Hand-over note, visit to a screening laboratory

They run plate readers, washers and storage racks on open benches and want a benchtop robot arm that carries microplates between them under the command of a PC. Staff do it by hand today, and nothing moves at night. Other laboratories have asked for the same, so plan on 200 a year.

- Plates: SBS footprint, 127.76 x 85.48 mm, up to 280 g filled. Some stations take them lengthways, some crossways. The arm must change its hold by itself, without using up a station.
- Stations stand all round it. Plate centres lie up to 530 mm from its middle, and grip heights run from 25 mm below the bench top (beyond the bench edge) to 540 mm above. It must go from any station to any other without unwinding.
- Station nests catch a plate that arrives within 0.5 mm. Some stand up to 0.8 degrees out of level.
- Room: a 450 mm circle on the bench for everything but the arm and cables, and 900 mm of height under a shelf. It is bolted down with M6 bolts from below.
- Two people carry it in: 28 kg at most.
- Supply: 24 V, 6 A. The PC speaks CAN. The site's emergency stop has two channels.
- If power fails, it must neither drop the plate nor let the arm sink.
- Staff teach positions by hand. Lifting the arm should take no more than 50 N.
- Someone will leave a plate in the wrong place. Coming down on it at setting-down speed must do no damage.
- Duty: one move a minute, day and night, at 5 to 35 °C. It is wiped with 70% ethanol, and a spilled plate must not reach the electrics.
- Price: they would pay 9,000 euros, which leaves us about 5,000 for parts, tooling share and assembly.

**Design reasoning**

## A full circle with no dead sector

The arm must serve stations all round without unwinding. A fixed column with a shoulder riding up its front is the simplest layout. With an 80 mm column, a 64 mm arm and the shoulder 100 mm in front of it, the upper arm cannot point into 2·(atan(40/100) + asin(32/108)) = 78 degrees behind, and moves across that sector must go back the long way round. I put the whole tower on a turning deck instead, so the arm always has the tower behind it. Slip rings at base, elbow and wrist let all three turn without end.

For the radius, a straight slide 530 mm long would stick out behind when drawn in and strike the stations there. Two folding links do not. Each is 217 mm, and the plate's centre lies 165 mm in front of the wrist, so the reach is 217 + 217 + 165 = 599 mm.

## Changing the hold over the deck's centre

The tower stands off-centre, which frees the middle for a fixed nest that takes a plate either way round. The arm sets the plate down, turns the gripper and picks it up by the other sides. The fingers open from 78 to 132 mm between their points, which covers both plate sizes.

The nest stands still while the tower turns round it. A plate's corner lies √(63.9² + 42.7²) = 76.9 mm from the axis, and the tower's nearest edge √(29.5² + 72²) = 77.8 mm. That is close, and play in the nest can use half of the gap.

## Lifting, holding and teaching by hand

A trapezoidal screw would hold the arm without a brake: at 3 mm lead on a 10.5 mm mean diameter its slope is 3/(π·10.5) = 0.09, below usual thread friction. For the same reason nobody could push the arm by hand. I choose a toothed belt and a servo with a holding brake, and a button in the tower's back releases the brake while it is held.

The arm weighs about 35 N. With a plate the pulley needs 38 N × 11.5 mm = 0.44 Nm, and the servo stalls at 2.4 Nm. The carriage rides on a size 15 ball rail with 632 mm of stroke. The tower is an extruded aluminium spine with two closed cells against twist. At half a million moves a year a loose cable loop would chafe, so the arm's wires run in an energy chain of 18 mm bend radius.

## Play at the end of 600 mm

The deck is driven by an 18-tooth pinion that walks round a fixed gear of 168 teeth. Ordinary flank play of 0.15 mm at the gear's 126 mm radius becomes 0.15 × 599/126 = 0.71 mm at the plate, over the 0.5 mm allowed. I split the pinion and let a C-spring press its halves against opposite flanks. Its 0.3 Nm becomes 0.3 × 168/18 = 2.8 Nm at the deck. Above that torque the play returns, so the deck must finish its moves gently.

The elbow motor sits at the arm's root, near the tower, and drives through a 54:16 belt, giving 0.9 × 3.375 = 3.0 Nm. The wrist has a flat motor and a 40:16 belt. Both joints turn on pairs of ball bearings preloaded by ground spacers.

## A gripper that levels and gives way

The gripper hangs from a ball at the rear and from the rods of two small actuators in front. The rods end in caps held down on the wrist plate by weight and magnets. The caps stand 73 mm in front of the ball and 31 mm to each side. Tilting 0.8 degrees both ways takes 1.0 + 0.4 = 1.4 mm of the 2.5 mm that each rod can move either way. If the fingers land on something, the caps lift off.

Two racks on one pinion centre the plate. A spring pushes the fingers shut with 17 N on a plate's width. A 280 g plate weighs 2.75 N, so friction of 2.75/17 = 0.16 holds it without power, and cone points bite its sides. The grip motor gives 0.2 Nm / 4.5 mm = 44 N, enough to open against the spring's 27 N at full width.

The fingers are 5 mm 17-4PH plate, because their shanks are only 4 mm high beside the tips: steel keeps them stiff, and this grade's high yield lets them spring back after a knock.

## Weight, alcohol and 200 a year

The deck's 10.5 mm disc and the base's 14.5 mm floor together weigh about 7 kg in aluminium and 20 kg in steel. Steel there would add 13 kg and take the mover past 28 kg. Base, deck, nest and frames are therefore milled from 6061, with rounded inside corners. Collars and shafts are turned. Flat pieces such as fingers, gripper chassis and arm lid are laser-cut, and drilled where a hole must fit.

The price decides the covers. There are nine. At an assumed 15,000 euros a steel mould, injection moulding would add 135,000/400 = 340 euros to each mover over two years. I cast them in polyurethane in soft moulds, which asks for open shapes, even walls and bonded thread inserts. The tower covers have slotted screw holes: between 5 and 35 °C they grow up to 0.7 mm against the spine over 315 mm, at 100 against 23 millionths a degree, and the slots give 1.75 mm each way. The light band and strip are PETG, which bears alcohol.

The nest overhangs a dam round the hub, and the wire groove is roofed. Liquid runs outward over the deck, and what enters the base leaves by three drains.

## What we buy

We buy the crossed-roller bearing, rail guides, ball bearings, servos with CAN drives, actuators, slip rings, belts, energy chain, camera and M12 sockets. The main motors are rated at 25, 50, 15 and 10 W to stay within the supply. The stop loop comes back to the controller on two channels, and a stop cuts the main motors' supply while the logic stays on.

## Putting it together

1. The nest post, slip ring, sockets, bearing and ring gear go into the base.
2. The spine gets its rail, lift drive, belt, chain and carriage, then the deck, base drive and controller.
3. The tower goes onto the bearing, then the nest and head plate.
4. The gripper is built and hung on the wrist plate, and the forearm is built round it.
5. The upper arm is bolted to the carriage, the forearm joined to it and the elbow belt tensioned.
6. The remaining covers go on last.

## Check against the brief

- Reach 530 mm: met, 599 mm.
- Grip from −25 to 540 mm: met at level stations, −29 to 603 mm at the points. At −25 mm the gripper's underside is 3.5 mm over the bench, and 0.8 degrees of tilt over the 227 mm from the plate's centre to the gripper's tail takes 3.2 mm of that, more than the 3 mm limit below allows. Longer fingers must be worked out.
- Any station to any other: met. The gripper must be tucked in while it passes the tower.
- Both plate directions, changed unaided: met.
- Within 0.5 mm: missed after a change of hold, otherwise to be tested. Gear play in the base and elbow motors gives 0.11 + 0.20 = 0.31 mm at full reach; the wrist and bending come on top. Nothing centres the plate along the fingers, so the nest's play of (86.2 − 85.48)/2 = 0.36 mm can add to that and make 0.67 mm. The nest needs springs that set the plate against one long and one short side, whichever way round it lies; the model has none yet.
- 0.8 degrees out of level: met, 1 degree each way.
- 450 mm circle: met, 383 mm over the sockets.
- M6 bolts from below: met, four threads in the feet.
- 900 mm height: met, 801.5 mm over the arm's cover at the upper stop.
- 28 kg: met, the pieces weigh 21 kg; rated 25 kg.
- 24 V, 6 A: rated 115 W or 4.8 A, but not shown. Motor losses and the peaks when several drives speed up together are to be worked out, and the drives' currents limited to suit.
- CAN and two-channel stop: provided; both stop channels to be tested.
- Power failure: brake and spring hold at rest; the jolt of braking in mid-move is to be worked out and tested with 280 g.
- Lifting by hand, 50 N: to be tested; estimate 41 to 43 N. Nothing counterbalances the arm. With the button pressed its 35 N beat the 6 to 8 N of drag, and unbraked it would drop on any hand below. The lift's drive is therefore bought with short-circuit braking and set to short the motor's windings whenever the arm sinks with the button pressed. I hold back the mover's release until it is tested how slowly it comes down.
- Landing on a plate: to be tested. The tips can rise about 10 mm, which suits a slow approach but not a full-speed crash. On an open bench that crash may meet a hand, and the lift can press down with 2.4/0.0115 + 35 = 244 N. Safety for that hand is missed so far. Before release, speed and torque of the drives must be limited so that this does no harm; for each drive the highest speed and torque that leave a struck or trapped hand unhurt are to be worked out and measured, and moves will take longer.
- One move a minute: a move's time at the limited speeds is still to be worked out; chain wires, slip rings and the gripper's spring to be tested for life.
- 5 to 35 °C: rated 4 to 40 °C, but the bought units' ranges and the heat under the covers at 35 °C have yet to be checked.
- Ethanol and spills: materials chosen for it; paint and drainage to be tested. The vents and the brake release's finger hole beside the controller are open to splashes and need guards.
- 5,000 euros: not costed. Cast covers, laser-cut plates and bought drives serve it, but parts, tooling share and assembly must be priced before release.

With the lower stop 3 mm deeper, the upper arm would clear a standard plate in the nest by only 1.6 mm, and a hard landing that squeezes the bumper by 2 mm would use that up. I set the stop where 4.6 mm remain.

One more weak spot: taller ware there, the forearm and gripper over the deck, and the bench itself depend on software limits. The PC sends the ware's height, and the bench's edge is taught when the mover is set up. The controller refuses any move that would bring the arm, the gripper or a held plate within 3 mm of ware, deck or bench. Only the fingers and a held plate may come closer, on the last stretch to or from the nest or a taught station. The model below still lacks this rule and the limits on the drives' speed and torque.

design.py (build123d, millimetres) builds the pieces and their assembly, and ends with product, the parts list, where each made piece names the folder of its shop programs. Its other words: bodies: what moves as one, the first standing still; joins: how the copies of a body hold; joints: a tree, each at 0 in the pose drawn; stops: copies that meet at the end of a range; couples: gears, screws, belts and cables; followers: pushed along until they touch; springs: their two ends; order: each copy with the way it comes from, and how far; show: about six seconds of the product at work; stands: false if it is held, hung or bolted down; mounted: what a wall, door or bench holds; edge: stands at a table's edge; carries: the load of its use; yearly: how many are made in a year; spec: the ratings, loads, sizes and flows of such a product; turn: leaves its place by turning; harnesses: wires and cables with their ends, holds and runs, cut to length. Part 1 of 3:

FILE: design.py
"""Four-axis microplate mover: turning deck, lift, elbow and wrist, with a levelling gripper."""
from collections import namedtuple
from functools import cache
from math import acos, asin, atan2, cos, degrees, pi, radians, sin, tan

from build123d import *


# Base and deck: heights from the bench
BASE_D, BASE_H, BASE_TURN, FLAT, FOOT_W, RELIEF_H, POCKET_Z = 360, 29.5, -40, 177.5, 51, 5, 11
WELL_Z, SEAT_Z, TROUGH_Z, DUCT_Z, SUMP_Z, GEAR_Z, GEAR_W, GEAR_BORE = 19, 17.5, 14.5, 9, 6, 20, 9.5, 216
PORT_FLAT, PORT_WALL, PORT_Z, PILOT = 173.5, 3, 14, 32
MODULE, GEAR_TEETH, PINION_TEETH = 1.5, 168, 18
SPLIT_Z, SCISSOR_W, JOURNAL, C_R, C_WIRE, C_PIN, C_PRELOAD = 20, 4.5, 12, 8, 2, 12, 9  # split pinion; its spring gives 0.3 Nm, 2.8 Nm at the deck
LASH = degrees(0.1 / (PINION_TEETH / 2))  # by which the pinion's halves stand apart
DECK_Z, DECK_TOP, PLINTH = 30.5, 41, 44
NEST_D, NEST_Z, NEST_FLOOR, NEST_TOP, POST_TOP = 148, 45, 50, 53.5, 39
NEST_L, NEST_W = 128.4, 86.2  # SBS nest
GUARD_D, GUARD_Z, GUARD_TOP, GROOVE_TURN, GROOVE_W, OUTLET = 86, 42.5, 46.8, 124, 7, 114

# Tower
HEIGHT, FRONT, SPINE_FRONT, SPINE_BACK, SPINE_TOP = 800, 72, 75, 150, 772
SPINE_X, BAY_X, BAY_BACK, MOUTH_X, STRIP_X, BAND_Z, BAND_H = 40, 35, 126, 29.5, 41.5, 776, 5
STRIP_L = BAND_Z - PLINTH - 0.5
STRIP_Z = PLINTH + STRIP_L / 2
SKIN = [(44.3, 89, 103), (227, 96, 69), (410, 99, 44), (593, 97.5, 27), (774.8, 93, 19)]  # height, left face, right flare
CORNER_Y, CAP_FRONT, CAP_BACK = 89, [(-93.5, 84.5), (8, 72.4), (60, 74.5)], [(56, 128), (48.5, 153), (-93.5, 153)]
DOME_R, DOME_AT, CAP_WALL = 440, (-10, 72), 2.5
SHOULDER, HEAD_HOLE, LIGHT_Z = 1.5, (-72, 128), BAND_Z + 1
VENTS, VENT_Z, VENT_PITCH, VENT_H = 17, 82, 40, 8
RAIL_Y, RAIL_Z, RAIL_W, RAIL_L, BLOCK_Y, BLOCK_L = 101.5, 80, 15, 691, 77.5, 57
STROKE, RAISED = 632, 339.5  # the tips reach from 31 under the mounting face to 601 over it
BLOCK_Z = RAIL_Z + RAISED
BELT_X, BELT_Y, DRIVE_Z, IDLER_Z, LIFT_PULLEY, LIFT_BELT = 18, 106, 65, 752, 22.2, 1.2  # HTD 3M, 24 teeth
BELT_FACE, CLAMP_Y, LIFT_RATIO = BELT_Y - LIFT_PULLEY / 2 - LIFT_BELT, BLOCK_Y + 2, 24 * 3 / 360
STOP_Y, STOP_Z, PASS_Y, CROSS_Y, PASS_Z = 88, RAIL_Z - 8, 115, 137, 445
CHAIN_X, CHAIN_R, CHAIN_W, CHAIN_H, CHAIN_PITCH, CHAIN_WALL = -24.5, 18, 13, 10, 16, 1.5
CHAIN_Y, CHAIN_Z = BAY_BACK - 2 * CHAIN_R - CHAIN_H, BLOCK_Z - CHAIN_PITCH

# Arm: ARM_Z and FORE_Z are the undersides of the frames, and the other heights count from these
LINK, ELBOW_TURN, WRIST_TURN, ARM_Z, FORE_Z = 217, 25, -46, 458, 400
ROOT, ROOT_X, ARM_SEAM, ARM_H, ARM_FLOOR, ARM_LID = 286, 61, -15, 28, 5, 2
TRAY_Z = -49.5  # at the lower stop it clears an SBS plate in the nest
ELBOW_D, ELBOW_H, WRIST_D, WRIST_H = 74, 19.7, 52, 12.5
ELBOW_SEAT, WRIST_SEAT = 18, 11
FORE_H, FORE_TOP, FORE_FLOOR, LEDGE, PILLAR = 27, 32, 3, 10, 15
ELBOW_CENTRES, ELBOW_PULLEYS, ELBOW_FLAT = 266.4, (50.8, 14.5), 11.5  # 3GT, 54 and 16 teeth, belt 639
WRIST_CENTRES, WRIST_PULLEYS, WRIST_FLAT = 160.1, (37.4, 14.5), 7.5  # 3GT, 40 and 16 teeth, belt 405
GT_DEPTH, GT_ROOT, GT_FLANK = 1.14, 0.85, 15  # 3GT groove
ELBOW_BELT_Z, ELBOW_NUT_Z, WRIST_BELT_Z, WRIST_NUT_Z = 9, 18, 4.4, 9.3
WRIST_MOTOR_Y = WRIST_CENTRES - LINK
FORK_HOLES = (34, 41)

# Gripper: heights from its underside
GRIP_DROP, GRIP_SEAM, CHASSIS_Z, CHASSIS_TOP, PLATE_Z, PLATE_TOP = 61, 32, 16, 19, 44, 48
KNOBS, KNOB_D, KNOB_H, STEM_D, LOBE_Z, LOBE_TOP = [(-31, -42), (31, -42)], 22, 2.6, 4, 47, 50
LID_TOP, STEM_TOP = 38.5, LOBE_TOP - CHASSIS_TOP
PIVOT_Y, PIVOT_Z, PIVOT_SEAT = 31, PLATE_Z + 1.5, 11.98
MAGNET, NOSE_D, VEE, KNOB_RISE = (12, 18, 1.5), 9.6, 30, (0.3, 0)  # the left knob stands on its cone in a vee, the right one lies flat
RACK_Y, RACK_Z, RACK_H, RACK_END, SLIDE_Y, GRIP_MODULE = -63, 3, 5, 52.5, 14.5, 0.5
GRIP_R = GRIP_MODULE * PINION_TEETH / 2
SLIDE_X, HEEL_X, LUG_X = -4.5, 12.5, RACK_END - 8
FINGER_T, TIP_Y, TIP_Z, TIP_L, SHUT, OPEN = 5, -102, -23.5, 52, -8.5, 18.5
TIP_GAP = 1  # lets a tip rock until both its points bear
SPRING_X, SPRING_Y, SPRING_Z, SPRING_D, SPRING_WIRE, ROD_D, POST_T = (-36.5, 23.5), 29.5, 8, 8.5, 0.9, 6, 6
SPRING_L, ROD_L = SPRING_X[1] - SPRING_X[0], 2 * (POST_T - SPRING_X[0])

# Frames of the sub-assemblies, and places in them
UP, DOWN, AHEAD, BEHIND, LEFT, RIGHT = Rot(0, 0, 0), Rot(180, 0, 0), Rot(90, 0, 0), Rot(-90, 0, 0), Rot(0, -90, 0), Rot(0, 90, 0)
BASE, TOWER, LIFT = Rot(Z=BASE_TURN), Pos(0, 0, 0), Pos(0, 0, BLOCK_Z)
ARM, FORE = Pos(0, -LINK, ARM_Z), Pos(0, -LINK, FORE_Z) * Rot(Z=ELBOW_TURN)
NOSE = FORE * Pos(0, -LINK)
WRIST = NOSE * Rot(Z=WRIST_TURN)
HUB, GRIP = WRIST * Rot(Z=45), WRIST * Pos(Z=-GRIP_DROP)
JAWS = [GRIP * Pos(0, RACK_Y) * Rot(Z=turn) for turn in (0, 180)]
TIPS = [JAWS[0] * Pos(side * RACK_END, TIP_Y, TIP_Z) * Rot(Z=90 - 90 * side) for side in (1, -1)]
ROD_POSTS = [JAWS[0] * Pos(side * (ROD_L - POST_T) / 2, SPRING_Y) for side in (-1, 1)]
POINTS = [Pos(5, side * (TIP_L / 2 - 4), -5) * RIGHT for side in (-1, 1)]  # grip points, raised for a wall under their threads
MESH = BASE_TURN + 73 * 360 / GEAR_TEETH
BASE_DRIVE = Rot(Z=MESH) * Pos(MODULE * (GEAR_TEETH + PINION_TEETH) / 2, 0, PLINTH) * Rot(Z=-MESH) * DOWN
BASE_ROTOR = BASE_DRIVE * Rot(Z=-MESH - 180 / PINION_TEETH - LASH / 2)
SCISSOR = BASE_ROTOR * Pos(Z=SPLIT_Z + 0.1) * Rot(Z=LASH)
C_PINS = [Rot(Z=side * C_PIN) * Pos(C_R, 0) for side in (1, -1)]
C_START = C_PIN + degrees(asin(1 / C_R))
C_SPAN = 360 - 2 * C_START + LASH
GROOVE = Rot(Z=GROOVE_TURN)
LIFT_DRIVE, IDLER = Pos(SPINE_X, BELT_Y, DRIVE_Z) * LEFT, Pos(BAY_X, BELT_Y, IDLER_Z) * LEFT
ELBOW_DRIVE, WRIST_DRIVE = ARM * Pos(0, ELBOW_CENTRES), FORE * Pos(0, WRIST_MOTOR_Y, LEDGE) * DOWN
GRIP_DRIVE = JAWS[0] * Pos(Z=CHASSIS_TOP) * DOWN
PORTS = Rot(Z=-45)
SOCKETS = [PORTS * Pos(x, PORT_FLAT, PORT_Z) * BEHIND for x in (-33, -11, 11, 33)]  # fuse, supply, bus, stop
DRAINS = [PORTS * Pos(x, PORT_FLAT, SUMP_Z + 2.1) * BEHIND for x in (-22, 0, 22)]
WINDOW = Pos(0, -125, 27.3) * Rot(X=2.9)
CONTROLLER = Plane((-SPINE_X - 6, 120, 320), x_dir=(0, -1, 0), z_dir=(-1, 0, 0)).location
RELEASE_Y = 52  # brake release button on the controller
CHAIN_FIXED, CHAIN_MOVING = Pos(CHAIN_X, BAY_BACK, CHAIN_Z) * AHEAD, Pos(CHAIN_X, CHAIN_Y) * BEHIND * Rot(Z=180)
BUSH = Pos(-21, BLOCK_Y, 31) * AHEAD


def polar(r, angle):
    return r * cos(radians(angle)), r * sin(radians(angle))


def grid(way, xs, ys, zs):
    return [Pos(x, y, z) * way for x in xs for y in ys for z in zs]


def circle(way, d, count, z, start=0, y=0):
    return [Pos(0, y) * Pos(*polar(d / 2, start + 360 * k / count), z) * way for k in range(count)]


# Cable clips on spine and upper arm
CLIPS = [*grid(LEFT * Rot(Z=90), [-SPINE_X], [92], (90, 160)), Pos(-SPINE_X, 120, 180) * LEFT * Rot(Z=90), *grid(RIGHT * Rot(Z=90), [SPINE_X], [120], (270, 390))]
LIGHT_CLIPS = grid(LEFT * Rot(Z=90), [-SPINE_X], [95], (480, 600, 720))
SIDE_CLIP, LID_CLIPS = Pos(32, 247.5, 12) * RIGHT * Rot(Z=90), grid(UP, [0], (170, 76), [ARM_H + ARM_LID])

# Screws: each place is the face under the head, or the top of a sunk or set screw, in the frame of its sub-assembly.
# Screws and locknuts are set with medium threadlocker
Screw = namedtuple("Screw", "kind d length frame places")
CAP, BUTTON, SUNK, GRUB = "ISO4762", "ISO7380", "ISO10642", "ISO4026"
PITCH = {2: 0.4, 2.5: 0.45, 3: 0.5, 4: 0.7, 5: 0.8, 6: 1}
CLEAR = {2: 2.4, 2.5: 2.9, 3: 3.4, 4: 4.5, 5: 5.5}
HEAD = {2: 3.8, 2.5: 4.5, 3: 5.5, 4: 7, 5: 8.5, 6: 10}
FLANGE = grid(DOWN, (-16.5, 16.5), (-16.5, 16.5), [-5])
CONTROLLER_HOLES = grid(UP, (-22, 22), (-65, 65), [1.6])
SCREWS = {
    "Bearing screw": Screw(CAP, 5, 20, BASE, circle(UP, 105, 8, SEAT_Z + 9.6, 22.5)),
    "Gear screw": Screw(CAP, 4, 12, BASE, circle(UP, 231, 6, GEAR_Z + 3.6, 15)),
    "Post screw": Screw(CAP, 4, 12, BASE, [Pos(Z=5) * DOWN]),
    "Nest screw": Screw(SUNK, 4, 20, BASE, [Pos(Z=NEST_FLOOR)]),
    "Deck screw": Screw(CAP, 5, 20, TOWER, circle(UP, 65, 8, PLINTH - 5.5, GROOVE_TURN + 22.5)),
    "Spine screw": Screw(CAP, 5, 20, TOWER, grid(DOWN, (-34, 0, 34), [145], [DECK_Z + 5.5]) + [Pos(0, 107.5, DECK_Z + 5.5) * DOWN]),
    "Stop screw": Screw(CAP, 4, 16, TOWER, [Pos(3, STOP_Y, DECK_Z + 5.5) * DOWN]),
    "Bumper screw": Screw(CAP, 6, 16, TOWER, [Pos(-9, STOP_Y, STOP_Z) * LEFT]),
    "Rail screw": Screw(CAP, 3, 14, TOWER, grid(AHEAD, [0], [RAIL_Y - 8], range(RAIL_Z + 14, SPINE_TOP, 60))),
    "Base servo screw": Screw(CAP, 3, 12, TOWER, [BASE_DRIVE * p for p in FLANGE]),
    "Lift servo screw": Screw(CAP, 3, 10, TOWER, [LIFT_DRIVE * p for p in FLANGE]),
    "Idler screw": Screw(CAP, 5, 12, TOWER, [Pos(SPINE_X + 1, BELT_Y, IDLER_Z) * RIGHT]),
    "Controller screw": Screw(CAP, 3, 12, TOWER, [CONTROLLER * p for p in CONTROLLER_HOLES]),
    "Tower clip screw": Screw(BUTTON, 3, 6, TOWER, [p * Pos(Z=1.5) for p in CLIPS + LIGHT_CLIPS]),
    "Head screw": Screw(BUTTON, 4, 12, TOWER, grid(UP, (-34, 0, 34), [145], [BAND_Z]) + [Pos(0, 107.5, BAND_Z)]),
    "Strip screw": Screw(BUTTON, 2.5, 6, TOWER, [Pos(Z=STRIP_Z) * Rot(Y=a) * p for a in (0, 180) for p in grid(RIGHT, [STRIP_X], [82.7], range(-310, 300, 200))]),
    "Chain screw": Screw(SUNK, 3, 8, TOWER, [CHAIN_FIXED * p for p in grid(UP, [0], (9.5, 18.5), [2.5])]),
    "Light screw": Screw(CAP, 3, 6, TOWER, grid(UP, (-55, 28), [108], [LIGHT_Z + 1.6])),
    "Cover screw": Screw(BUTTON, 4, 12, TOWER, grid(BEHIND, (-14, 14), [SPINE_BACK + 3.8], range(95, SPINE_TOP, 210))),
    "Cap screw": Screw(CAP, 3, 10, TOWER, grid(DOWN, (-50, 45), [132], [SPINE_TOP])),
    "Block screw": Screw(CAP, 4, 8, LIFT, grid(AHEAD, (-13, 13), [BLOCK_Y - 3.5], (15.5, 41.5))),
    "Clamp screw": Screw(CAP, 3, 20, LIFT, grid(AHEAD, [30.5], [CLAMP_Y], (9.5, 18.5))),
    "Carriage chain screw": Screw(CAP, 3, 8, LIFT, grid(AHEAD, [CHAIN_X + 3.5], [CHAIN_Y - 8], (9.5, 18.5))),
    "Arm screw": Screw(CAP, 4, 12, ARM, grid(AHEAD, (-19, 19), [ROOT - 5], (9.5, 19))),
    "Elbow collar screw": Screw(BUTTON, 4, 12, ARM, circle(UP, 48, 4, ARM_FLOOR, 45)),
    "Elbow servo screw": Screw(CAP, 3, 10, ARM, circle(UP, 28, 4, ARM_FLOOR, 45, ELBOW_CENTRES)),
    "Elbow fork screw": Screw(BUTTON, 3, 6, ARM, grid(UP, [0], FORK_HOLES, [ARM_H + 1.5])),
    "Arm lid screw": Screw(BUTTON, 3, 8, ARM, grid(UP, (-29, 29), range(52, ROOT, 45), [ARM_H + ARM_LID]) + [p * Pos(Z=1.5) for p in LID_CLIPS]),
    "Arm clip screw": Screw(BUTTON, 3, 6, ARM, [SIDE_CLIP * Pos(Z=1.5)]),
    "Arm cover screw": Screw(CAP, 3, 14, ARM, grid(DOWN, (-20, 20), [225], [-3]) + [Pos(0, 100, -3) * DOWN]),
    "Elbow shaft screw": Screw(CAP, 4, 20, FORE, circle(DOWN, 38, 4, FORE_H - 15.5, 45)),
    "Wrist collar screw": Screw(SUNK, 3, 8, FORE, circle(UP, 33.5, 4, FORE_FLOOR, 45, -LINK)),
    "Wrist servo screw": Screw(CAP, 3, 8, FORE, grid(DOWN, (-19.5, 19.5), [WRIST_MOTOR_Y], [LEDGE - 4])),
    "Wrist fork screw": Screw(BUTTON, 3, 6, FORE, [Pos(0, FORK_HOLES[1] - LINK, PILLAR + 1.5)]),
    "Forearm lid screw": Screw(SUNK, 3, 16, FORE, [Pos(0, FORK_HOLES[0] - LINK, PILLAR + 10.5)]),
    "Forearm board screw": Screw(BUTTON, 3, 6, FORE, grid(UP, [0], (-88, -160), [PILLAR + 1.6])),
    "Forearm cover screw": Screw(CAP, 3, 20, FORE, grid(DOWN, (-20, 20), [-110], [LEDGE - 5])),
    "Wrist plate screw": Screw(SUNK, 3, 8, GRIP, circle(UP, 28, 4, PLATE_TOP, 45)),
    "Pivot screw": Screw(BUTTON, 4, 12, GRIP, [Pos(0, PIVOT_Y, PIVOT_Z + 2.5)]),
    "Pivot post screw": Screw(BUTTON, 4, 8, GRIP, [Pos(0, PIVOT_Y, CHASSIS_Z) * DOWN]),
    "Knob screw": Screw(SUNK, 2.5, 8, GRIP, [Pos(*p, LOBE_TOP + KNOB_H + rise) for p, rise in zip(KNOBS, KNOB_RISE)]),
    "Actuator screw": Screw(CAP, 2, 5, GRIP, [Pos(x, y + dy, CHASSIS_TOP + 2.5) for x, y in KNOBS for dy in (-10.5, 10.5)]),
    "Grip motor screw": Screw(CAP, 2, 5, GRIP, grid(UP, [0], (RACK_Y - 9, RACK_Y + 9), [CHASSIS_TOP + 2])),
    "Camera screw": Screw(CAP, 2, 5, GRIP, grid(UP, (-16, 16), [-83], [CHASSIS_TOP + 2])),
    "Gripper board screw": Screw(CAP, 3, 8, GRIP, [Pos(0, 19, CHASSIS_TOP + 4.6)]),
    "Gripper lid screw": Screw(CAP, 2.5, 16, GRIP, grid(UP, (-17, 17), [-43], [GRIP_SEAM])),
    "Rod post screw": Screw(CAP, 2.5, 10, GRIP, grid(DOWN, ((POST_T - ROD_L) / 2, (ROD_L - POST_T) / 2), [RACK_Y + SPRING_Y - 8], [CHASSIS_Z - 7.5])),
    "Slide screw": Screw(CAP, 2, 5, GRIP, grid(DOWN, range(-30, 31, 15), (RACK_Y - SLIDE_Y, RACK_Y + SLIDE_Y), [CHASSIS_Z - 2.3])),
    "Rack screw": Screw(CAP, 2, 5, JAWS[0], [Rot(Z=a) * p for a in (0, 180) for p in grid(DOWN, (SLIDE_X - 6.5, SLIDE_X + 6.5), (-SLIDE_Y - 6, -SLIDE_Y + 6), [RACK_Z + 2.2])]),
    "Finger screw": Screw(CAP, 2.5, 10, JAWS[0], [Rot(Z=a) * p for a in (0, 180) for p in grid(RIGHT, [RACK_END + FINGER_T], (-7, 7), [RACK_Z + RACK_H / 2])]),
    "Shell screw": Screw(CAP, 3, 10, GRIP, grid(DOWN, (-31, 31), [-19], [CHASSIS_Z - 2.5]) + [Pos(10, 28, CHASSIS_Z - 2.5) * DOWN]),
    "Base pinion screw": Screw(GRUB, 4, 5, BASE_ROTOR, [Pos(8.5, 0, 9.5) * RIGHT]),
    "Lift pulley screw": Screw(GRUB, 4, 5, LIFT_DRIVE, [Pos(8.5, 0, 9) * RIGHT]),
    "Elbow pinion screw": Screw(GRUB, 3, 4, ELBOW_DRIVE, [Pos(6, 0, 6.4) * RIGHT]),
    "Grip pinion screw": Screw(GRUB, 2, 3, GRIP_DRIVE, [Pos(4, 0, 8) * RIGHT]),
}
INSERTS = {name: [p * Pos(Z=-grip) for p in SCREWS[name].places] for name, grip in (("Arm cover screw", 8), ("Forearm cover screw", 14.5), ("Shell screw", 5.5), ("Cap screw", 4))}
# Dowels 3 x 8: each stands in its joint face and points out of the piece that it is pressed into
FOOT_DOWELS, NEST_DOWELS, SPINE_DOWELS = grid(DOWN, (-7, 7), [0], [DUCT_Z]), grid(UP, [0], (-7, 7), [POST_TOP]), grid(UP, (-20, 20), [147], [PLINTH])
CUT, KEEP = Mode.SUBTRACT, Mode.INTERSECT
ON, UNDER = (Align.CENTER, Align.CENTER, Align.MIN), (Align.CENTER, Align.CENTER, Align.MAX)


# Features
def prism(points, z0, z1, mode=Mode.ADD, plane=Plane.XY):
    """An extruded polygon; a third number rounds that corner."""
    with BuildSketch(plane.offset(z0), mode=Mode.PRIVATE) as section:
        outline(points)
    extrude(section.sketch, z1 - z0, dir=plane.z_dir, mode=mode)


def outline(points):
    shape = Polygon(*[p[:2] for p in points], align=None)
    for x, y, r in (p for p in points if len(p) > 2 and p[2]):
        shape = fillet(shape.vertices().sort_by_distance((x, y))[0], r)


def block(x0, x1, y0, y1, z0, z1, mode=Mode.ADD, r=0, plane=Plane.XY):
    prism([(x0, y0, r), (x1, y0, r), (x1, y1, r), (x0, y1, r)], z0, z1, mode, plane)


def disc(d, z0, z1, mode=Mode.ADD, at=((0, 0),)):
    with Locations(*at), Locations((0, 0, z0)):
        Cylinder(d / 2, z1 - z0, align=ON, mode=mode)


def slot(length, width, z0, z1, mode=Mode.ADD, at=(UP,), turn=90):
    with BuildSketch(*[Plane(p).offset(z0) for p in at], mode=Mode.PRIVATE) as section:
        SlotOverall(length, width, rotation=turn)
    extrude(section.sketch, z1 - z0, mode=mode)


def turned(profile):
    """A revolved outline of (diameter, height)."""
    with BuildSketch(Plane.XZ, mode=Mode.PRIVATE) as section:
        Polygon(*[(d / 2, z) for d, z in profile], align=None)
    revolve(section.sketch, Axis.Z)


def both(half):
    """An outline from its right half."""
    return half + [(-x, *rest) for x, *rest in half[::-1] if x]


def link(r0, r1, y1, z=0):
    """The outline round a circle at the origin and one at y1."""
    lean = degrees(asin((r0 - r1) / y1))
    (ax, ay), (bx, by), way = polar(r0, lean), polar(r1, lean), y1 / abs(y1)
    with BuildSketch(Plane.XY.offset(z), mode=Mode.PRIVATE) as section:
        with BuildLine():
            ThreePointArc((-ax, ay), (0, -way * r0), (ax, ay))
            Line((ax, ay), (bx, by + y1))
            ThreePointArc((bx, by + y1), (0, y1 + way * r1), (-bx, by + y1))
            Line((-bx, by + y1), (-ax, ay))
        make_face()
    return section.sketch


def teeth(module, count, z0, z1):
    """A spur gear of 20 degrees, its teeth thinned by 0.05 module."""
    pitch, base = module * count / 2, module * count / 2 * cos(radians(20))
    root, tip = pitch - 1.25 * module, pitch + module
    involute = lambda r: tan(acos(min(1, base / r))) - acos(min(1, base / r))
    half = lambda r: degrees((pi / 2 - 0.05) / count + involute(pitch) - involute(r))
    with BuildSketch(Plane.XY.offset(z0), mode=Mode.PRIVATE) as section:
        flanks = [[polar(r, side * half(r)) for r in (root, max(root, base), pitch, tip)] for side in (-1, 1)]
        tooth = [Edge.make_three_point_arc(*f[1:]) for f in flanks] + [Edge.make_line(*f[:2]) for f in flanks if root < base]
        tooth += [Edge.make_line(flanks[0][3], flanks[1][3]), Edge.make_line(flanks[1][0], polar(root, 360 / count - half(root)))]
        add(Face(Wire([edge.rotate(Axis.Z, 360 * k / count) for k in range(count) for edge in tooth])))
    extrude(section.sketch, z1 - z0, dir=(0, 0, 1))


def seats(name, frame=None):
    """Where these screws stand, seen from another frame than their own if one is given."""
    screw = SCREWS[name]
    return [frame.inverse() * screw.frame * p for p in screw.places] if frame else screw.places


def clear(*names, sink=0, frame=None):
    """Clearance holes, counterbored over the length sink."""
    for name in names:
        kind, d, length, *_ = SCREWS[name]
        disc(CLEAR[d], -length - 1, 0, CUT, seats(name, frame))
        if kind == SUNK:
            with Locations(*seats(name, frame)):
                Cone(d / 2, 1.12 * d, 0.62 * d, align=UNDER, mode=CUT)
        elif sink:
            disc(HEAD[d] + (1 if d > 2.5 else 0.4), 0, sink, CUT, seats(name, frame))


def blind(d, depth, core, more, places):
    """A tapped or reamed hole over its deeper drilled core."""
    disc(d, -depth, 0, CUT, places)
    disc(core, -depth - more, 0, CUT, places)
    with Locations(*places), Locations(Pos(Z=-depth - more) * DOWN):
        Cone(core / 2, 0, 0.3 * core, align=ON, mode=CUT)


def tap(*names, frame=None, more=0):
    """Threads that go two pitches past the screw's tip, drilled two more."""
    for name in names:
        _, d, length, *_ = SCREWS[name]
        blind(d, length + more + 2 * PITCH[d], d - PITCH[d], 2 * PITCH[d], seats(name, frame))


def dowel_holes(tight=(), loose=()):
    if tight:
        blind(2.98, 4.5, 2.8, 0.6, tight)
    if loose:
        blind(3.02, 4.5, 2.9, 0.6, [p * DOWN for p in loose])


def top_edges(part):
    return part.edges().group_by(Axis.Z)[-1]


# Base
def make_base():
    with BuildPart() as base:
        disc(BASE_D, 0, BASE_H)
        for turn in (0, 90, 180, 270, -45):  # faces of the feet, label flat
            block(-40, 40, -190, -FLAT, 0, BASE_H, CUT, plane=Plane(Rot(Z=turn)))
        block(-50, 50, PORT_FLAT, 190, 0, BASE_H, CUT, plane=Plane(PORTS))
        for plane in (Plane(Rot(Z=turn)) for turn in range(0, 360, 90)):
            for s in (-1, 1):
                foot = s * FOOT_W / 2
                prism([(foot, -190), (foot, -166, 5.5), (s * 37, -166, 2), (s * 37, -155, 6), (s * 66, -155, 7), (s * 66, -190)], POCKET_Z, BASE_H, CUT, plane)
                prism([(foot, -190), (foot, -154, 7), (s * 110, -154), (s * 110, -190)], 0, RELIEF_H, CUT, plane)
                disc(6.6, 0, POCKET_Z, CUT, [plane.location * Pos(s * 45, -164)])  # for the racks
        fillet([e for e in base.edges().filter_by(Axis.Z) if e.length < BASE_H - 1 and e.center().project_to_plane(Plane.XY).length > FLAT], 1)
        blind(6, 14, 5, 3, circle(DOWN, 334, 4, 0))  # M6 bench bolts go up into the feet
        disc(312, TROUGH_Z, BASE_H, CUT)  # drive well
        disc(243, TROUGH_Z, GEAR_Z)
        disc(GEAR_BORE - 0.1, GEAR_Z, GEAR_Z + 3)
        disc(204, WELL_Z, BASE_H, CUT)
        disc(120.05, SEAT_Z, WELL_Z, CUT)
        disc(92, DUCT_Z, WELL_Z, CUT)
        sump = [(47.5, 130, 7), (47.5, PORT_FLAT - PORT_WALL, 5.5)]
        prism(both([(7, 0), (7, 130, 6), *sump]), DUCT_Z, BASE_H, CUT, Plane(PORTS))  # wire duct
        prism(both(sump), SUMP_Z, DUCT_Z, CUT, Plane(PORTS))
        disc(12.2, -PORT_WALL, 0, CUT, SOCKETS)
        disc(4, -PORT_WALL, 0, CUT, DRAINS)
        tap("Bearing screw", "Gear screw")
        clear("Post screw", sink=5)
        dowel_holes(loose=FOOT_DOWELS)
    return base.part


def make_ring_gear(blank=False):
    with BuildPart() as gear:
        if blank:
            disc(MODULE * (GEAR_TEETH + 2), 0, GEAR_W)
        else:
            teeth(MODULE, GEAR_TEETH, 0, GEAR_W)
        disc(GEAR_BORE, 0, GEAR_W, CUT)
        clear("Gear screw", sink=7, frame=BASE * Pos(Z=GEAR_Z))
    return gear.part


BASE_PINION = [(8.02, 5), (17, 5), (18, 5.5), (18, 14), (30, 14), (30, SPLIT_Z), (JOURNAL, SPLIT_Z), (JOURNAL, 28.2), (8.02, 28.2)]
CLIP_GROOVE = (10, SPLIT_Z + SCISSOR_W + 0.3, SPLIT_Z + SCISSOR_W + 1.55)  # DIN 6799
SCISSOR_BORE = [(18.6, 0), (18.6, 2.3), (JOURNAL + 0.03, 2.3), (JOURNAL + 0.03, SCISSOR_W)]
GRIP_PINION = [(3.02, 5), (7, 5), (7.6, 5.3), (7.6, 11), (10, 11), (10, 16), (3.02, 16)]


def pinion(blank, module, screw):
    with BuildPart() as wheel:
        teeth(module, PINION_TEETH, blank[4][1], blank[5][1])
        turned(blank[:4] + [(0, blank[3][1]), (0, blank[0][1])])
        disc(blank[0][0], 0, 30, CUT)
        disc(SCREWS[screw].d, -20, 2, CUT, seats(screw))
    return wheel.part


def make_base_pinion():
    with BuildPart() as wheel:
        add(pinion(BASE_PINION, MODULE, "Base pinion screw"))
        turned([*BASE_PINION[6:], (BASE_PINION[0][0], SPLIT_Z)])
        groove(*CLIP_GROOVE)
        blind(1.98, 4.5, 1.8, 0, [Pos(Z=SPLIT_Z) * C_PINS[0]])
    return wheel.part


def make_scissor_gear():  # the pinion's sprung half, which bears on the other flanks; the tumbled tooth ends lead it in
    with BuildPart() as wheel:
        teeth(MODULE, PINION_TEETH, 0, SCISSOR_W)
        for d, z in SCISSOR_BORE[1::2]:
            disc(d, 0, z, CUT)
        disc(2.4, 0, SCISSOR_W, CUT, C_PINS[:1])  # the pinion's pin stops in here and keeps the spring wound out of mesh
        disc(1.98, 0, SCISSOR_W, CUT, C_PINS[1:])
    return wheel.part


def make_scissor_spring():  # a C of wire that closes on the two pins
    with BuildPart() as spring:
        with BuildSketch(Plane.XZ), Locations((C_R, 0)):
            Circle(C_WIRE / 2)
        revolve(axis=Axis.Z, revolution_arc=C_SPAN)
    return spring.part


def guard_plan(grow):
    with BuildSketch(Plane.XY.offset(GUARD_Z), mode=Mode.PRIVATE) as section:
        Circle(GUARD_D / 2 + grow)
        with Locations(((OUTLET + 3.5) / 2, 0)):
            SlotCenterToCenter(OUTLET + 3.5, GROOVE_W + 4 + 2 * grow)
        fillet(section.vertices().filter_by_position(Axis.X, 0, GUARD_D), 4 - grow)
    return section.sketch


def make_spill_guard():  # a dam round the hub and a roof over the wire groove, bedded in sealant
    with BuildPart() as guard:
        extrude(guard_plan(0), PLINTH - GUARD_Z)
        disc(GUARD_D, PLINTH, GUARD_TOP)
        slot(18, GROOVE_W + 4, PLINTH, GUARD_TOP, at=[Pos(OUTLET, 0)], turn=0)
        disc(GUARD_D - 9, GUARD_Z, GUARD_TOP, CUT)
        slot(14, GROOVE_W, GUARD_Z, GUARD_TOP, CUT, [Pos(OUTLET, 0)], 0)
    return guard.part


def make_deck():
    with BuildPart() as deck:
        disc(BASE_D, DECK_Z, DECK_TOP)
        chamfer(top_edges(deck), 4)
        with BuildPart() as plinth:
            with BuildSketch(Plane.XY.offset(DECK_TOP)) as plan:
                Circle(BASE_D / 2 - 5.2)
                split(bisect_by=Plane.XZ.offset(4 - FRONT), keep=Keep.BOTTOM)
                Circle(79)
                fillet(plan.vertices().filter_by_position(Axis.Y, FRONT - 5, FRONT - 3), 7)
            extrude(amount=PLINTH - DECK_TOP)
            chamfer(top_edges(plinth), 2)
        disc(128, DECK_Z, SEAT_Z + 16, CUT)  # relief over the outer ring
        disc(77, SEAT_Z + 15, SEAT_Z + 16)
        disc(54.97, DECK_Z, SEAT_Z + 15)  # spigot in the bearing
        disc(46, DECK_Z, PLINTH, CUT)
        disc(PILOT + 0.04, 0, 20, CUT, [BASE_DRIVE])
        extrude(GROOVE * guard_plan(0.1), PLINTH - GUARD_Z, mode=CUT)
        slot(OUTLET + 7, GROOVE_W, PLINTH - 8, PLINTH, CUT, [GROOVE * Pos((OUTLET + 7) / 2, 0)], 0)  # wire groove
        slot(33, GROOVE_W, DECK_Z, PLINTH, CUT, [GROOVE * Pos(16.5, 0)], 0)  # for the slip ring's tab
        dowel_holes(SPINE_DOWELS)
        clear("Deck screw", "Spine screw", "Stop screw", sink=6)
        tap("Base servo screw")
    return deck.part


def make_nest_post():
    with BuildPart() as post:
        disc(20, 0, POST_TOP - DUCT_Z)
        tap("Nest screw", "Post screw", frame=BASE * Pos(Z=DUCT_Z))
        dowel_holes([Pos(Z=-DUCT_Z) * p for p in FOOT_DOWELS + NEST_DOWELS])
    return post.part


def make_nest():
    with BuildPart() as nest:
        with BuildSketch(Plane.XY.offset(NEST_FLOOR)) as lugs:  # SBS nest, both ways round
            with PolarLocations(0, 4):
                with Locations((NEST_W / 2, NEST_W / 2)):
                    Rectangle(30, 30, align=Align.MIN)
                with Locations((NEST_L / 2 + 5, -26), (NEST_L / 2 + 5, 26)):
                    Rectangle(10, 11)
            Circle(NEST_D / 2 - 0.3, mode=KEEP)
            offset(amount=-1.5)
            offset(amount=1.5)
        extrude(amount=NEST_TOP - NEST_FLOOR)
        chamfer(top_edges(nest), 1.2)
        disc(NEST_D, NEST_Z, NEST_FLOOR)
        for y in (-NEST_W / 2, NEST_W / 2 - 3.2):  # runnels under the plate's long sides
            block(-41, 41, y, y + 3.2, NEST_FLOOR - 0.6, NEST_FLOOR, CUT, 1.4)
        disc(GUARD_D + 8, NEST_Z, GUARD_TOP + 0.7, CUT)  # overhangs the spill guard
        disc(19.6, POST_TOP, NEST_FLOOR)
        clear("Nest screw")
        dowel_holes(loose=NEST_DOWELS)
    return nest.part


# Tower
SPINE = both([(10, RAIL_Y - SHOULDER), (10, RAIL_Y + 11), (4, RAIL_Y + 15), (4, BAY_BACK), (BAY_X, BAY_BACK), (BAY_X, SPINE_FRONT), (SPINE_X, SPINE_FRONT), (SPINE_X, SPINE_BACK)])
CELLS = [[(side * x, y) for x, y in ((3, BAY_BACK + 4), (BAY_X, BAY_BACK + 4), (BAY_X, 138), (27, 144), (7, 144), (3, 140))] for side in (-1, 1)]  # closed against twist
STRIP = [(MOUTH_X, FRONT), (STRIP_X, FRONT), (STRIP_X, 78.6), (45, 78.6), (45, 80), (STRIP_X, 80), (STRIP_X, 85.7), (SPINE_X, 85.7), (SPINE_X, SPINE_FRONT), (MOUTH_X, SPINE_FRONT)]


def make_spine():
    with BuildPart() as spine:
        prism(SPINE, PLINTH, SPINE_TOP)
        for cell in CELLS:
            prism(cell, PLINTH, SPINE_TOP, CUT)
        block(-11, RAIL_W / 2, RAIL_Y - SHOULDER, RAIL_Y, PLINTH, SPINE_TOP, CUT)  # the rail's seat and shoulder
        disc(PILOT + 0.2, 0, 6, CUT, [LIFT_DRIVE])
        slot(10, 5.5, -7, 0, CUT, seats("Idler screw"), 0)  # tensions the belt
        disc(14, -SPINE_X, -BAY_X, CUT, [Pos(0, PASS_Y, PASS_Z) * RIGHT])
        disc(12.2, -SPINE_X, SPINE_X, CUT, [Pos(0, CROSS_Y, PASS_Z) * RIGHT])
        tap("Spine screw", "Head screw", "Rail screw", "Lift servo screw", "Controller screw", "Tower clip screw", "Strip screw", "Chain screw", "Cover screw")
        dowel_holes(loose=SPINE_DOWELS)
    return spine.part


def make_strip():  # its leg is screwed to the spine's side, and its fin backs the cover's edge
    with BuildPart() as strip:
        prism(STRIP, -STRIP_L / 2, STRIP_L / 2)
        clear("Strip screw", frame=Pos(Z=STRIP_Z))
    return strip.part


def make_stop_post():
    with BuildPart() as post:
        prism([(-6, 0), (6, 0), (6, STOP_Z - PLINTH + 6, 5.5), (-6, STOP_Z - PLINTH + 6, 5.5)], -4, 4, plane=Plane.YZ)
        tap("Stop screw", "Bumper screw", frame=Pos(3, STOP_Y, PLINTH))
    return post.part


def skin(row, grow=0, z=None):
    """The tower's outline at one of its rows."""
    height, left, flare = row
    with BuildSketch(Plane.XY.offset(height if z is None else z), mode=Mode.PRIVATE) as section:
        Polygon((-SPINE_X, FRONT + 1), (SPINE_X, FRONT + 1), (SPINE_X + flare, FRONT + 1 + 0.08 * flare), (SPINE_X + 0.8 * flare, 128),
                (SPINE_X + 0.42 * flare, SPINE_BACK + 3), (-left, SPINE_BACK + 3), (-left, CORNER_Y), align=None)
        if grow:
            offset(amount=grow, kind=Kind.INTERSECTION)
        fillet(section.vertices().sort_by(Axis.Y)[2:], max(4 + grow, 1))
    return section.sketch


@cache
def tower_shell():
    with BuildPart() as shell:
        loft([skin(row) for row in SKIN])
        loft([skin(row, -3) for row in SKIN], mode=CUT)
        block(-STRIP_X - 0.2, STRIP_X + 0.2, 0, 100, 0, HEIGHT, CUT)
        slot(7.5, CLEAR[4], -5, 0, CUT, seats("Cover screw"))  # take up shrinkage and warmth
    return shell.part


def make_slotted_cover():
    with BuildPart() as cover:
        add(tower_shell())
        block(-0.2, 200, 0, 200, 0, HEIGHT, CUT)
        slot(60, VENT_H, 0, 50, CUT, grid(LEFT, [-62], [147], range(VENT_Z, VENT_Z + VENTS * VENT_PITCH, VENT_PITCH)))
        disc(14, 0, 10, CUT, [CONTROLLER * Pos(-27, RELEASE_Y, 5.6) * LEFT])  # for a finger on the brake release
    return cover.part


def make_flared_cover():
    with BuildPart() as cover:
        add(tower_shell())
        block(-200, 0.2, 0, 200, 0, HEIGHT, CUT)
        with Locations(*grid(Rot(Z=4.57), [SPINE_X], [FRONT + 1], range(VENT_Z, VENT_Z + VENTS * VENT_PITCH, VENT_PITCH))):
            Box(220, 1.2, 1.5, mode=CUT)
    return cover.part


def make_head_plate():
    with BuildPart() as plate:
        extrude(skin(SKIN[-1], -3.6, 0), BAND_Z - SPINE_TOP)
        prism(both([(8, 78, 2), (8, 86.5, 2), (100, 86.5), (100, 70)]), 0, 4, CUT)  # clears the carriage and the strips
        disc(14, 0, 4, CUT, [HEAD_HOLE])
        clear("Head screw", "Cap screw", frame=Pos(Z=SPINE_TOP))
        tap("Light screw", frame=Pos(Z=SPINE_TOP))
    return plate.part


def cap_plan(grow, z):
    """The outline of cap and band: one arc from corner to corner in front, the tower's facets behind."""
    with BuildSketch(Plane.XY.offset(z), mode=Mode.PRIVATE) as section:
        with BuildLine():
            ThreePointArc(*CAP_FRONT)
            Polyline(CAP_FRONT[-1], *CAP_BACK, CAP_FRONT[0])
        make_face()
        offset(amount=grow, kind=Kind.INTERSECTION)
        fillet(section.vertices(), max(2 + grow, 1))
    return section.sketch


def make_light_band():
    with BuildPart() as band:
        extrude(cap_plan(2, 0), BAND_H, dir=(0, 0, 1))
        prism([(-38, 81, 5), (46, 81, 3), (43, 122, 3), (50, 126, 3), (50, 140, 3), (-84, 140, 3), (-84, 99, 3)], 0, BAND_H, CUT)
        block(-39, 39, 130, 149.5, 0, BAND_H, CUT, 2)
    return band.part


def make_cap():
    dome, posts = Pos(*DOME_AT, HEIGHT - BAND_Z - DOME_R) * RIGHT * Rot(Z=90), [Pos(Z=-BAND_Z) * p for p in INSERTS["Cap screw"]]
    with BuildPart() as cap:
        extrude(cap_plan(1.2, BAND_H), 30, dir=(0, 0, 1))
        with Locations(dome):
            Sphere(DOME_R, mode=KEEP)
        fillet(cap.faces().filter_by(GeomType.SPHERE).edges(), 2)
        with BuildPart(mode=CUT):
            extrude(cap_plan(1.2 - CAP_WALL, BAND_H), 30, dir=(0, 0, 1))
            with Locations(dome):
                Sphere(DOME_R - CAP_WALL, mode=KEEP)
            disc(9, -30, 0, CUT, posts)
        disc(9, -BAND_H, 0, at=posts)  # screwed from under the head plate
        disc(4.1, -7.5, 0, CUT, posts)
    return cap.part


# Upper arm
def make_carriage():
    with BuildPart() as carriage:
        block(-25.5, 25.5, 0, BLOCK_L + 5.5, -BLOCK_Y, LINK - ROOT, r=2, plane=Plane.XZ)
        block(17.5, 25.5, 5, 23, -BELT_FACE, -BLOCK_Y, plane=Plane.XZ)
        block(17.5, BAY_X - 1, 5, 23, -BELT_FACE, -CLAMP_Y, plane=Plane.XZ)
        disc(6, -10, 10, CUT, [BUSH])
        clear("Block screw", "Carriage chain screw", sink=6)
        clear("Clamp screw")
        tap("Arm screw", frame=LIFT, more=1)
    return carriage.part


def make_belt_clamp():
    with BuildPart() as clamp:
        block(0, 16, -9, 9, -5, 0, r=1)
        block(10, 16, -9, 9, 0, LIFT_BELT - 0.2, r=1)
        for y in range(-6, 7, 3):  # HTD 3M teeth
            block(-2, 9.6, y - 0.95, y + 0.95, -1.2, 0, CUT, 0.85)
        tap("Clamp screw", frame=CLAMP)
    return clamp.part


CLAMP = LIFT * Pos(BELT_X, BELT_FACE + LIFT_BELT, 14) * AHEAD


def make_arm_frame():
    with BuildPart() as frame:
        prism(both([(32, 0), (32, ROOT, 2)]), 0, ARM_H)
        disc(64, 0, ARM_H)
        prism(both([(29, 0), (26, 45), (26, ROOT - 5, 3.5)]), ARM_FLOOR, ARM_H, CUT)
        disc(58, ARM_FLOOR, ARM_H, CUT)
        block(-5, 5, FORK_HOLES[0] - 4, FORK_HOLES[1] + 4, 0, ARM_H, r=3)
        disc(10, -ARM_H, -ARM_LID, at=LID_CLIPS)
        disc(34.5, 0, ARM_FLOOR, CUT)
        slot(20.5, 18.5, 0, ARM_FLOOR, CUT, [Pos(0, ELBOW_CENTRES)])
        slot(5.4, 3.4, -ARM_FLOOR, 0, CUT, seats("Elbow servo screw"))  # tensions the belt
        clear("Arm screw", "Elbow collar screw", "Arm cover screw")
        tap("Elbow fork screw", "Arm lid screw")
        tap("Arm clip screw", more=1)
    return frame.part


def make_arm_lid():  # closes the frame into a box against twist
    with BuildPart() as lid:
        block(-33, 33, FORK_HOLES[1] + 6, ROOT - 3, ARM_H, ARM_H + ARM_LID, r=2)
        disc(10.5, 0, 40, CUT, [p * DOWN for p in seats("Arm cover screw")])
        clear("Arm lid screw")
    return lid.part


def arm_plan(z, inset):
    """The upper arm's outline: round at the elbow, widening to a square root."""
    r, x, back = ELBOW_D / 2 + 1.2 - inset, ROOT_X - inset, ROOT + 1 - inset / 3
    a = polar(r, -5.3)
    with BuildSketch(Plane.XY.offset(z), mode=Mode.PRIVATE) as section:
        with BuildLine():
            ThreePointArc((-a[0], a[1]), (0, -r), a)
            Polyline(*both([a, (x, 246), (x, back)]))
        make_face()
        fillet(section.vertices().group_by(Axis.Y)[-2], 200)
        fillet(section.vertices().group_by(Axis.Y)[-1], 3)
    return section.sketch


def arm_hollow(z0, in0, z1, in1):
    loft([arm_plan(z0, in0 + 2.5), arm_plan(z1, in1 + 2.5)])
    block(-70, 70, ROOT - 2, 300, -60, 60, CUT)


def arm_crown(drop):
    with Locations(Pos(0, 230, 51 - drop - 4500) * RIGHT):
        Cylinder(4500, 200, mode=KEEP)


def make_arm_cover():
    with BuildPart() as cover:
        loft([arm_plan(ARM_SEAM, 0), arm_plan(55, 3)])
        arm_crown(0)
        fillet(cover.faces().sort_by(Axis.Z)[-1].edges(), 3)
        with BuildPart(mode=CUT):
            arm_hollow(ARM_SEAM, 0, 55, 3)
            arm_crown(2.5)
            disc(9, -60, 0, CUT, INSERTS["Arm cover screw"])  # posts
        block(-50, 50, -50, 11, ARM_SEAM, 0.3, CUT)  # bares the collar
        disc(ELBOW_D + 0.8, ARM_SEAM, 0.3, CUT)
        block(-32.5, 32.5, ROOT - 5, 300, ARM_SEAM, ARM_H + 0.5, CUT)
        disc(4.1, -7.5, 0, CUT, INSERTS["Arm cover screw"])
    return cover.part


def arm_belly(rise):
    """Cuts the room that the forearm swings through."""
    with BuildPart(mode=Mode.PRIVATE) as room:
        disc(2 * (LINK + 29 + rise), -70, 0)
        split(bisect_by=Plane((0, 0, rise - 18.7), z_dir=(0, 0.028, 1)), keep=Keep.BOTTOM)
    add(room.part, mode=CUT)


def make_arm_tray():
    with BuildPart() as tray:
        loft([arm_plan(TRAY_Z, 1.5), arm_plan(ARM_SEAM - 0.3, 0)])
        with BuildPart(mode=CUT):
            arm_hollow(TRAY_Z + 2, 1.5, ARM_SEAM, 0)
            arm_belly(1.8)
        disc(10.5, -3, 25, at=seats("Arm cover screw"))
        arm_belly(0)
        block(-50, 50, -50, 14, -30, 0, CUT)
        disc(ELBOW_D + 1, -30, 0, CUT)
        block(-26, 26, ROOT - 5, 300, TRAY_Z + 2, 0, CUT)
        clear("Arm cover screw", sink=30)
    return tray.part


def collar(d, h, seat, depth):
    return [(seat - 2.5, -h), (d - 1, -h), (d, 0.5 - h), (d, -0.5), (d - 1, 0), (seat + 0.6, 0), (seat, -0.6), (seat, -depth), (seat - 2.5, -depth)]


ELBOW_COLLAR, WRIST_COLLAR = collar(ELBOW_D, ELBOW_H, 36.99, ELBOW_SEAT), collar(WRIST_D, WRIST_H, 25.99, WRIST_SEAT)  # seats for 6805 and 6803, 0.01 tight and shut by the frames
# Spacers between the outer and between the inner rings, ground as pairs with the inner one 0.01 short: that sets the preload, and the locknut is drawn up solid
ELBOW_SPACER, WRIST_SPACER = (32, 36.8, ELBOW_SEAT - 14), (22, 25.8, WRIST_SEAT - 10)
ELBOW_INNER_SPACER, WRIST_INNER_SPACER = (25.1, 28.5, ELBOW_SPACER[2] - 0.01), (17.1, 19.6, WRIST_SPACER[2] - 0.01)
COLLAR_LINE = (ELBOW_D - 1, -16.5, -15.6)
FLANGE_Z = FORE_Z + FORE_H - ARM_Z
ELBOW_RING = [(26.25, FLANGE_Z + 5.3), (ELBOW_D, FLANGE_Z + 5.3), (ELBOW_D, -21), (ELBOW_D - 1, -20.5), (28.5, -20.5), (28.5, -ELBOW_SEAT), (25.05, -ELBOW_SEAT), (25.05, FLANGE_Z + 5.9)]
ELBOW_SHAFT = [(10, FLANGE_Z), (48, FLANGE_Z), (48, FLANGE_Z + 5.3), (25, FLANGE_Z + 5.3), (25, 26), (23, 27), (12.6, 27), (12.6, 8), (10, 8)]
WRIST_SHAFT = [(10, -21), (36, -21), (36, -17), (19.5, -17), (19.5, -WRIST_SEAT), (17, -WRIST_SEAT), (17, 13.8), (15.6, 14.5), (12.6, 14.5), (12.6, -4.5), (10, -4.5)]
ELBOW_RELIEF, WRIST_RELIEF = (22.8, ELBOW_NUT_Z - 3, ELBOW_NUT_Z), (15.6, WRIST_NUT_Z - 1.5, WRIST_NUT_Z)  # for M25 x 1.5 and M17 x 1


def groove(d, z0, z1):
    with BuildSketch(Plane.XY.offset(z0), mode=Mode.PRIVATE) as ring:
        Circle(d / 2 + 3)
        Circle(d / 2, mode=CUT)
    extrude(ring.sketch, z1 - z0, mode=CUT)


def make_elbow_collar():
    with BuildPart() as housing:
        turned(ELBOW_COLLAR)
        groove(*COLLAR_LINE)
        tap("Elbow collar screw")
    return housing.part


def make_elbow_spacer():
    return tube(*ELBOW_SPACER)


def make_elbow_inner_spacer():
    return tube(*ELBOW_INNER_SPACER)


def make_wrist_inner_spacer():
    return tube(*WRIST_INNER_SPACER)


def make_wrist_spacer():
    return tube(*WRIST_SPACER)


def make_elbow_ring():
    with BuildPart() as ring:
        turned(ELBOW_RING)
    return ring.part


def make_elbow_shaft():
    with BuildPart() as shaft:
        turned(ELBOW_SHAFT)
        groove(*ELBOW_RELIEF)
        block(ELBOW_FLAT, 14, -6, 6, 8, 28, CUT)
        tap("Elbow shaft screw", frame=ARM)
    return shaft.part


# Pulleys, each with a flange under its belt and a D-bore; the hubs of the large ones clamp the bearings' inner rings
def pulley_blank(bore, hub, d, z0, z1):
    return [(bore, hub[0][1] if hub else z0 - 0.8), *hub, (d + 3, z0 - 0.8), (d + 3, z0), (d, z0), (d, z1), (bore, z1)]


ELBOW_PULLEY = pulley_blank(25.03, [(28.5, 0), (28.5, 1), (33, 1), (33, 8.2)], ELBOW_PULLEYS[0], ELBOW_BELT_Z, ELBOW_NUT_Z)
WRIST_PULLEY = pulley_blank(17.03, [(19.8, 0), (19.8, 3.6)], WRIST_PULLEYS[0], WRIST_BELT_Z, WRIST_NUT_Z - 0.5)
WRIST_MOTOR_PULLEY = pulley_blank(5.04, [], WRIST_PULLEYS[1], WRIST_BELT_Z, WRIST_NUT_Z)


def toothed_pulley(blank, count, flat):
    (bore, _), *hub, _, _, (d, z0), (_, z1), _ = blank
    x, y = polar(GT_ROOT, 90 + GT_FLANK)
    mouth = (x + 1, y + tan(radians(GT_FLANK)))
    with BuildSketch() as gap:
        with BuildLine():
            ThreePointArc((x, y), (-GT_ROOT, 0), (x, -y))
            Polyline((x, -y), (mouth[0], -mouth[1]), mouth, (x, y))
        make_face()
    with BuildPart() as wheel:
        turned(blank)
        block(flat + 0.02, bore / 2 + 0.5, -bore / 2, bore / 2, z0 if hub else blank[0][1], z1)
        with BuildSketch(Plane.XY.offset(z0)), PolarLocations(d / 2 - GT_DEPTH + GT_ROOT, count):
            add(gap.sketch)
        extrude(amount=z1 - z0, mode=CUT)
    return wheel.part


def make_elbow_pulley():
    return toothed_pulley(ELBOW_PULLEY, 54, ELBOW_FLAT)


def make_wrist_pulley():
    return toothed_pulley(WRIST_PULLEY, 40, WRIST_FLAT)


def make_wrist_motor_pulley():
    return toothed_pulley(WRIST_MOTOR_PULLEY, 16, 2)


def make_pulley_flange():  # over the wrist's belt, under the locknut
    return tube(17.3, WRIST_PULLEYS[0] + 3, 0.5)

def make_fork():  # holds a slip ring's rotor
    with BuildPart() as fork:
        prism(both([(2.1, 3.5), (2.1, -3), (5, -3, 1), (5, FORK_HOLES[1] + 4, 3)]), 0, 1.5)
        disc(3.4, 0, 1.5, CUT, [(0, y) for y in FORK_HOLES])
    return fork.part


# Forearm
def make_forearm_frame():
    with BuildPart() as frame:
        extrude(link(33, 24, -LINK), FORE_H, dir=(0, 0, 1))
        block(-40, 40, -260, -100, PILLAR + 1.5, FORE_H, CUT)
        disc(WRIST_D, 0, 4, at=[(0, -LINK)])
        fillet(frame.edges().filter_by(Axis.Z).filter_by_position(Axis.Y, 5 - LINK, 15 - LINK), 7)
        with BuildPart(mode=CUT):
            disc(44, FORE_FLOOR, FORE_H, at=[(0, -LINK)])
            prism(both([(22, -LINK), (29.2, -28, 6)]), LEDGE, FORE_H)
            prism(both([(22, -LINK), (22, -125, 3.5), (15, -125, 3), (15, -44, 6)]), FORE_FLOOR, LEDGE)
            block(-5, 5, -40, 7, LEDGE, FORE_H, r=4.9)
            block(-3.6, 3.6, FORK_HOLES[0] - 4 - LINK, -156, 0, PILLAR, CUT, 3)
            disc(7, -20, -1.6, CUT, seats("Forearm board screw"))
        disc(24, 0, FORE_FLOOR, CUT, [(0, -LINK)])
        slot(5.4, 3.4, -6, 0, CUT, seats("Wrist servo screw"))  # tensions the belt
        slot(8.5, 6.5, 0, 7, CUT, seats("Wrist servo screw"))
        clear("Elbow shaft screw", "Forearm cover screw", "Wrist collar screw", sink=15)
        tap("Wrist fork screw", "Forearm lid screw", "Forearm board screw")
    return frame.part


def forearm_crown(drop, mode=KEEP):
    with Locations(Pos(0, -30, FORE_TOP - drop - 1900) * RIGHT):
        Cylinder(1900, 100, mode=mode)


def forearm_body():
    with BuildPart(mode=Mode.PRIVATE) as body:
        loft([link(35.7, 26.3, -LINK), link(37.3, 28.6, -LINK, FORE_TOP + 1)])
        forearm_crown(0)
        fillet(body.faces().sort_by(Axis.Z)[-1].edges(), 1.5)
    return body.part


def lid_room(gap):
    """The forearm's top skin, in front of the elbow ring."""
    with BuildPart(mode=Mode.PRIVATE) as room:
        block(-45, 45, -260, gap - 20, 10, 40)
        forearm_crown(2 + gap, CUT)
        disc(ELBOW_D + 1.2 - 2 * gap, 0, 40, CUT)
    return room.part


def make_forearm_cover():
    with BuildPart() as cover:
        add(forearm_body())
        with BuildPart(mode=CUT):
            loft([link(33.8, 24.6, -LINK), link(33.4, 24.3, -LINK, FORE_TOP + 1)])
            forearm_crown(2)
            disc(55, FORE_H, 40, CUT)  # lies on the frame
            for lug, side in zip(INSERTS["Forearm cover screw"], (-1, 1)):  # lugs, screwed between frame and lid
                slot(24, 8, 0, 2.5, CUT, [lug * Pos(8 * side, 0)], 0)
        disc(8, -14.5, -5, at=seats("Forearm cover screw"))
        clear("Forearm cover screw")
        add(lid_room(0.15), mode=CUT)
        block(-40, 40, -260, 15 - LINK, 0, 4.3, CUT)  # bares the frame's nose
        disc(49, 20, 40, CUT)
    return cover.part


def make_forearm_lid():  # lifts off past the elbow ring, and bares the wrist's drive
    with BuildPart() as lid:
        add(forearm_body())
        add(lid_room(0), mode=KEEP)
        disc(8, -9.5, 0, at=INSERTS["Forearm cover screw"])  # posts
        disc(7.6, -9, -0.5, at=seats("Forearm lid screw"))
        slot(95, 13, -1.5, 1, at=[WINDOW])
        slot(90.4, 8.4, 0, 6, CUT, [WINDOW])
        slot(87, 5, -2, 0, CUT, [WINDOW])
        disc(4.1, -7.5, 0, CUT, INSERTS["Forearm cover screw"])
        clear("Forearm lid screw")
        disc(6.72, 0, 2, CUT, seats("Forearm lid screw"))
    return lid.part


def make_light_strip():
    with BuildPart() as strip:
        slot(90, 8, 0, 3)
    return strip.part


def make_wrist_collar():
    with BuildPart() as housing:
        turned(WRIST_COLLAR)
        tap("Wrist collar screw", frame=NOSE)
    return housing.part


def make_wrist_shaft():
    with BuildPart() as shaft:
        turned(WRIST_SHAFT)
        groove(*WRIST_RELIEF)
        block(WRIST_FLAT, 10, -6, 6, 3, 15, CUT)
        tap("Wrist plate screw", frame=HUB)
    return shaft.part


# Gripper
KNOB = [(STEM_D + 0.1, -3), (NOSE_D - 3.8 * tan(radians(VEE)), -3), (NOSE_D, -1.1), (NOSE_D, 0), (KNOB_D, 0), (KNOB_D, KNOB_H - 1.2), (KNOB_D - 2.4, KNOB_H),
        (5.6, KNOB_H), (2.9, KNOB_H - 1.35), (2.9, 0), (STEM_D + 0.1, 0)]
VEE_L, VEE_SEAT = 1.5, Pos(*KNOBS[0], LOBE_TOP + KNOB_RISE[0] + KNOB[2][1]) * Rot(Z=degrees(atan2(PIVOT_Y - KNOBS[0][1], -KNOBS[0][0])))
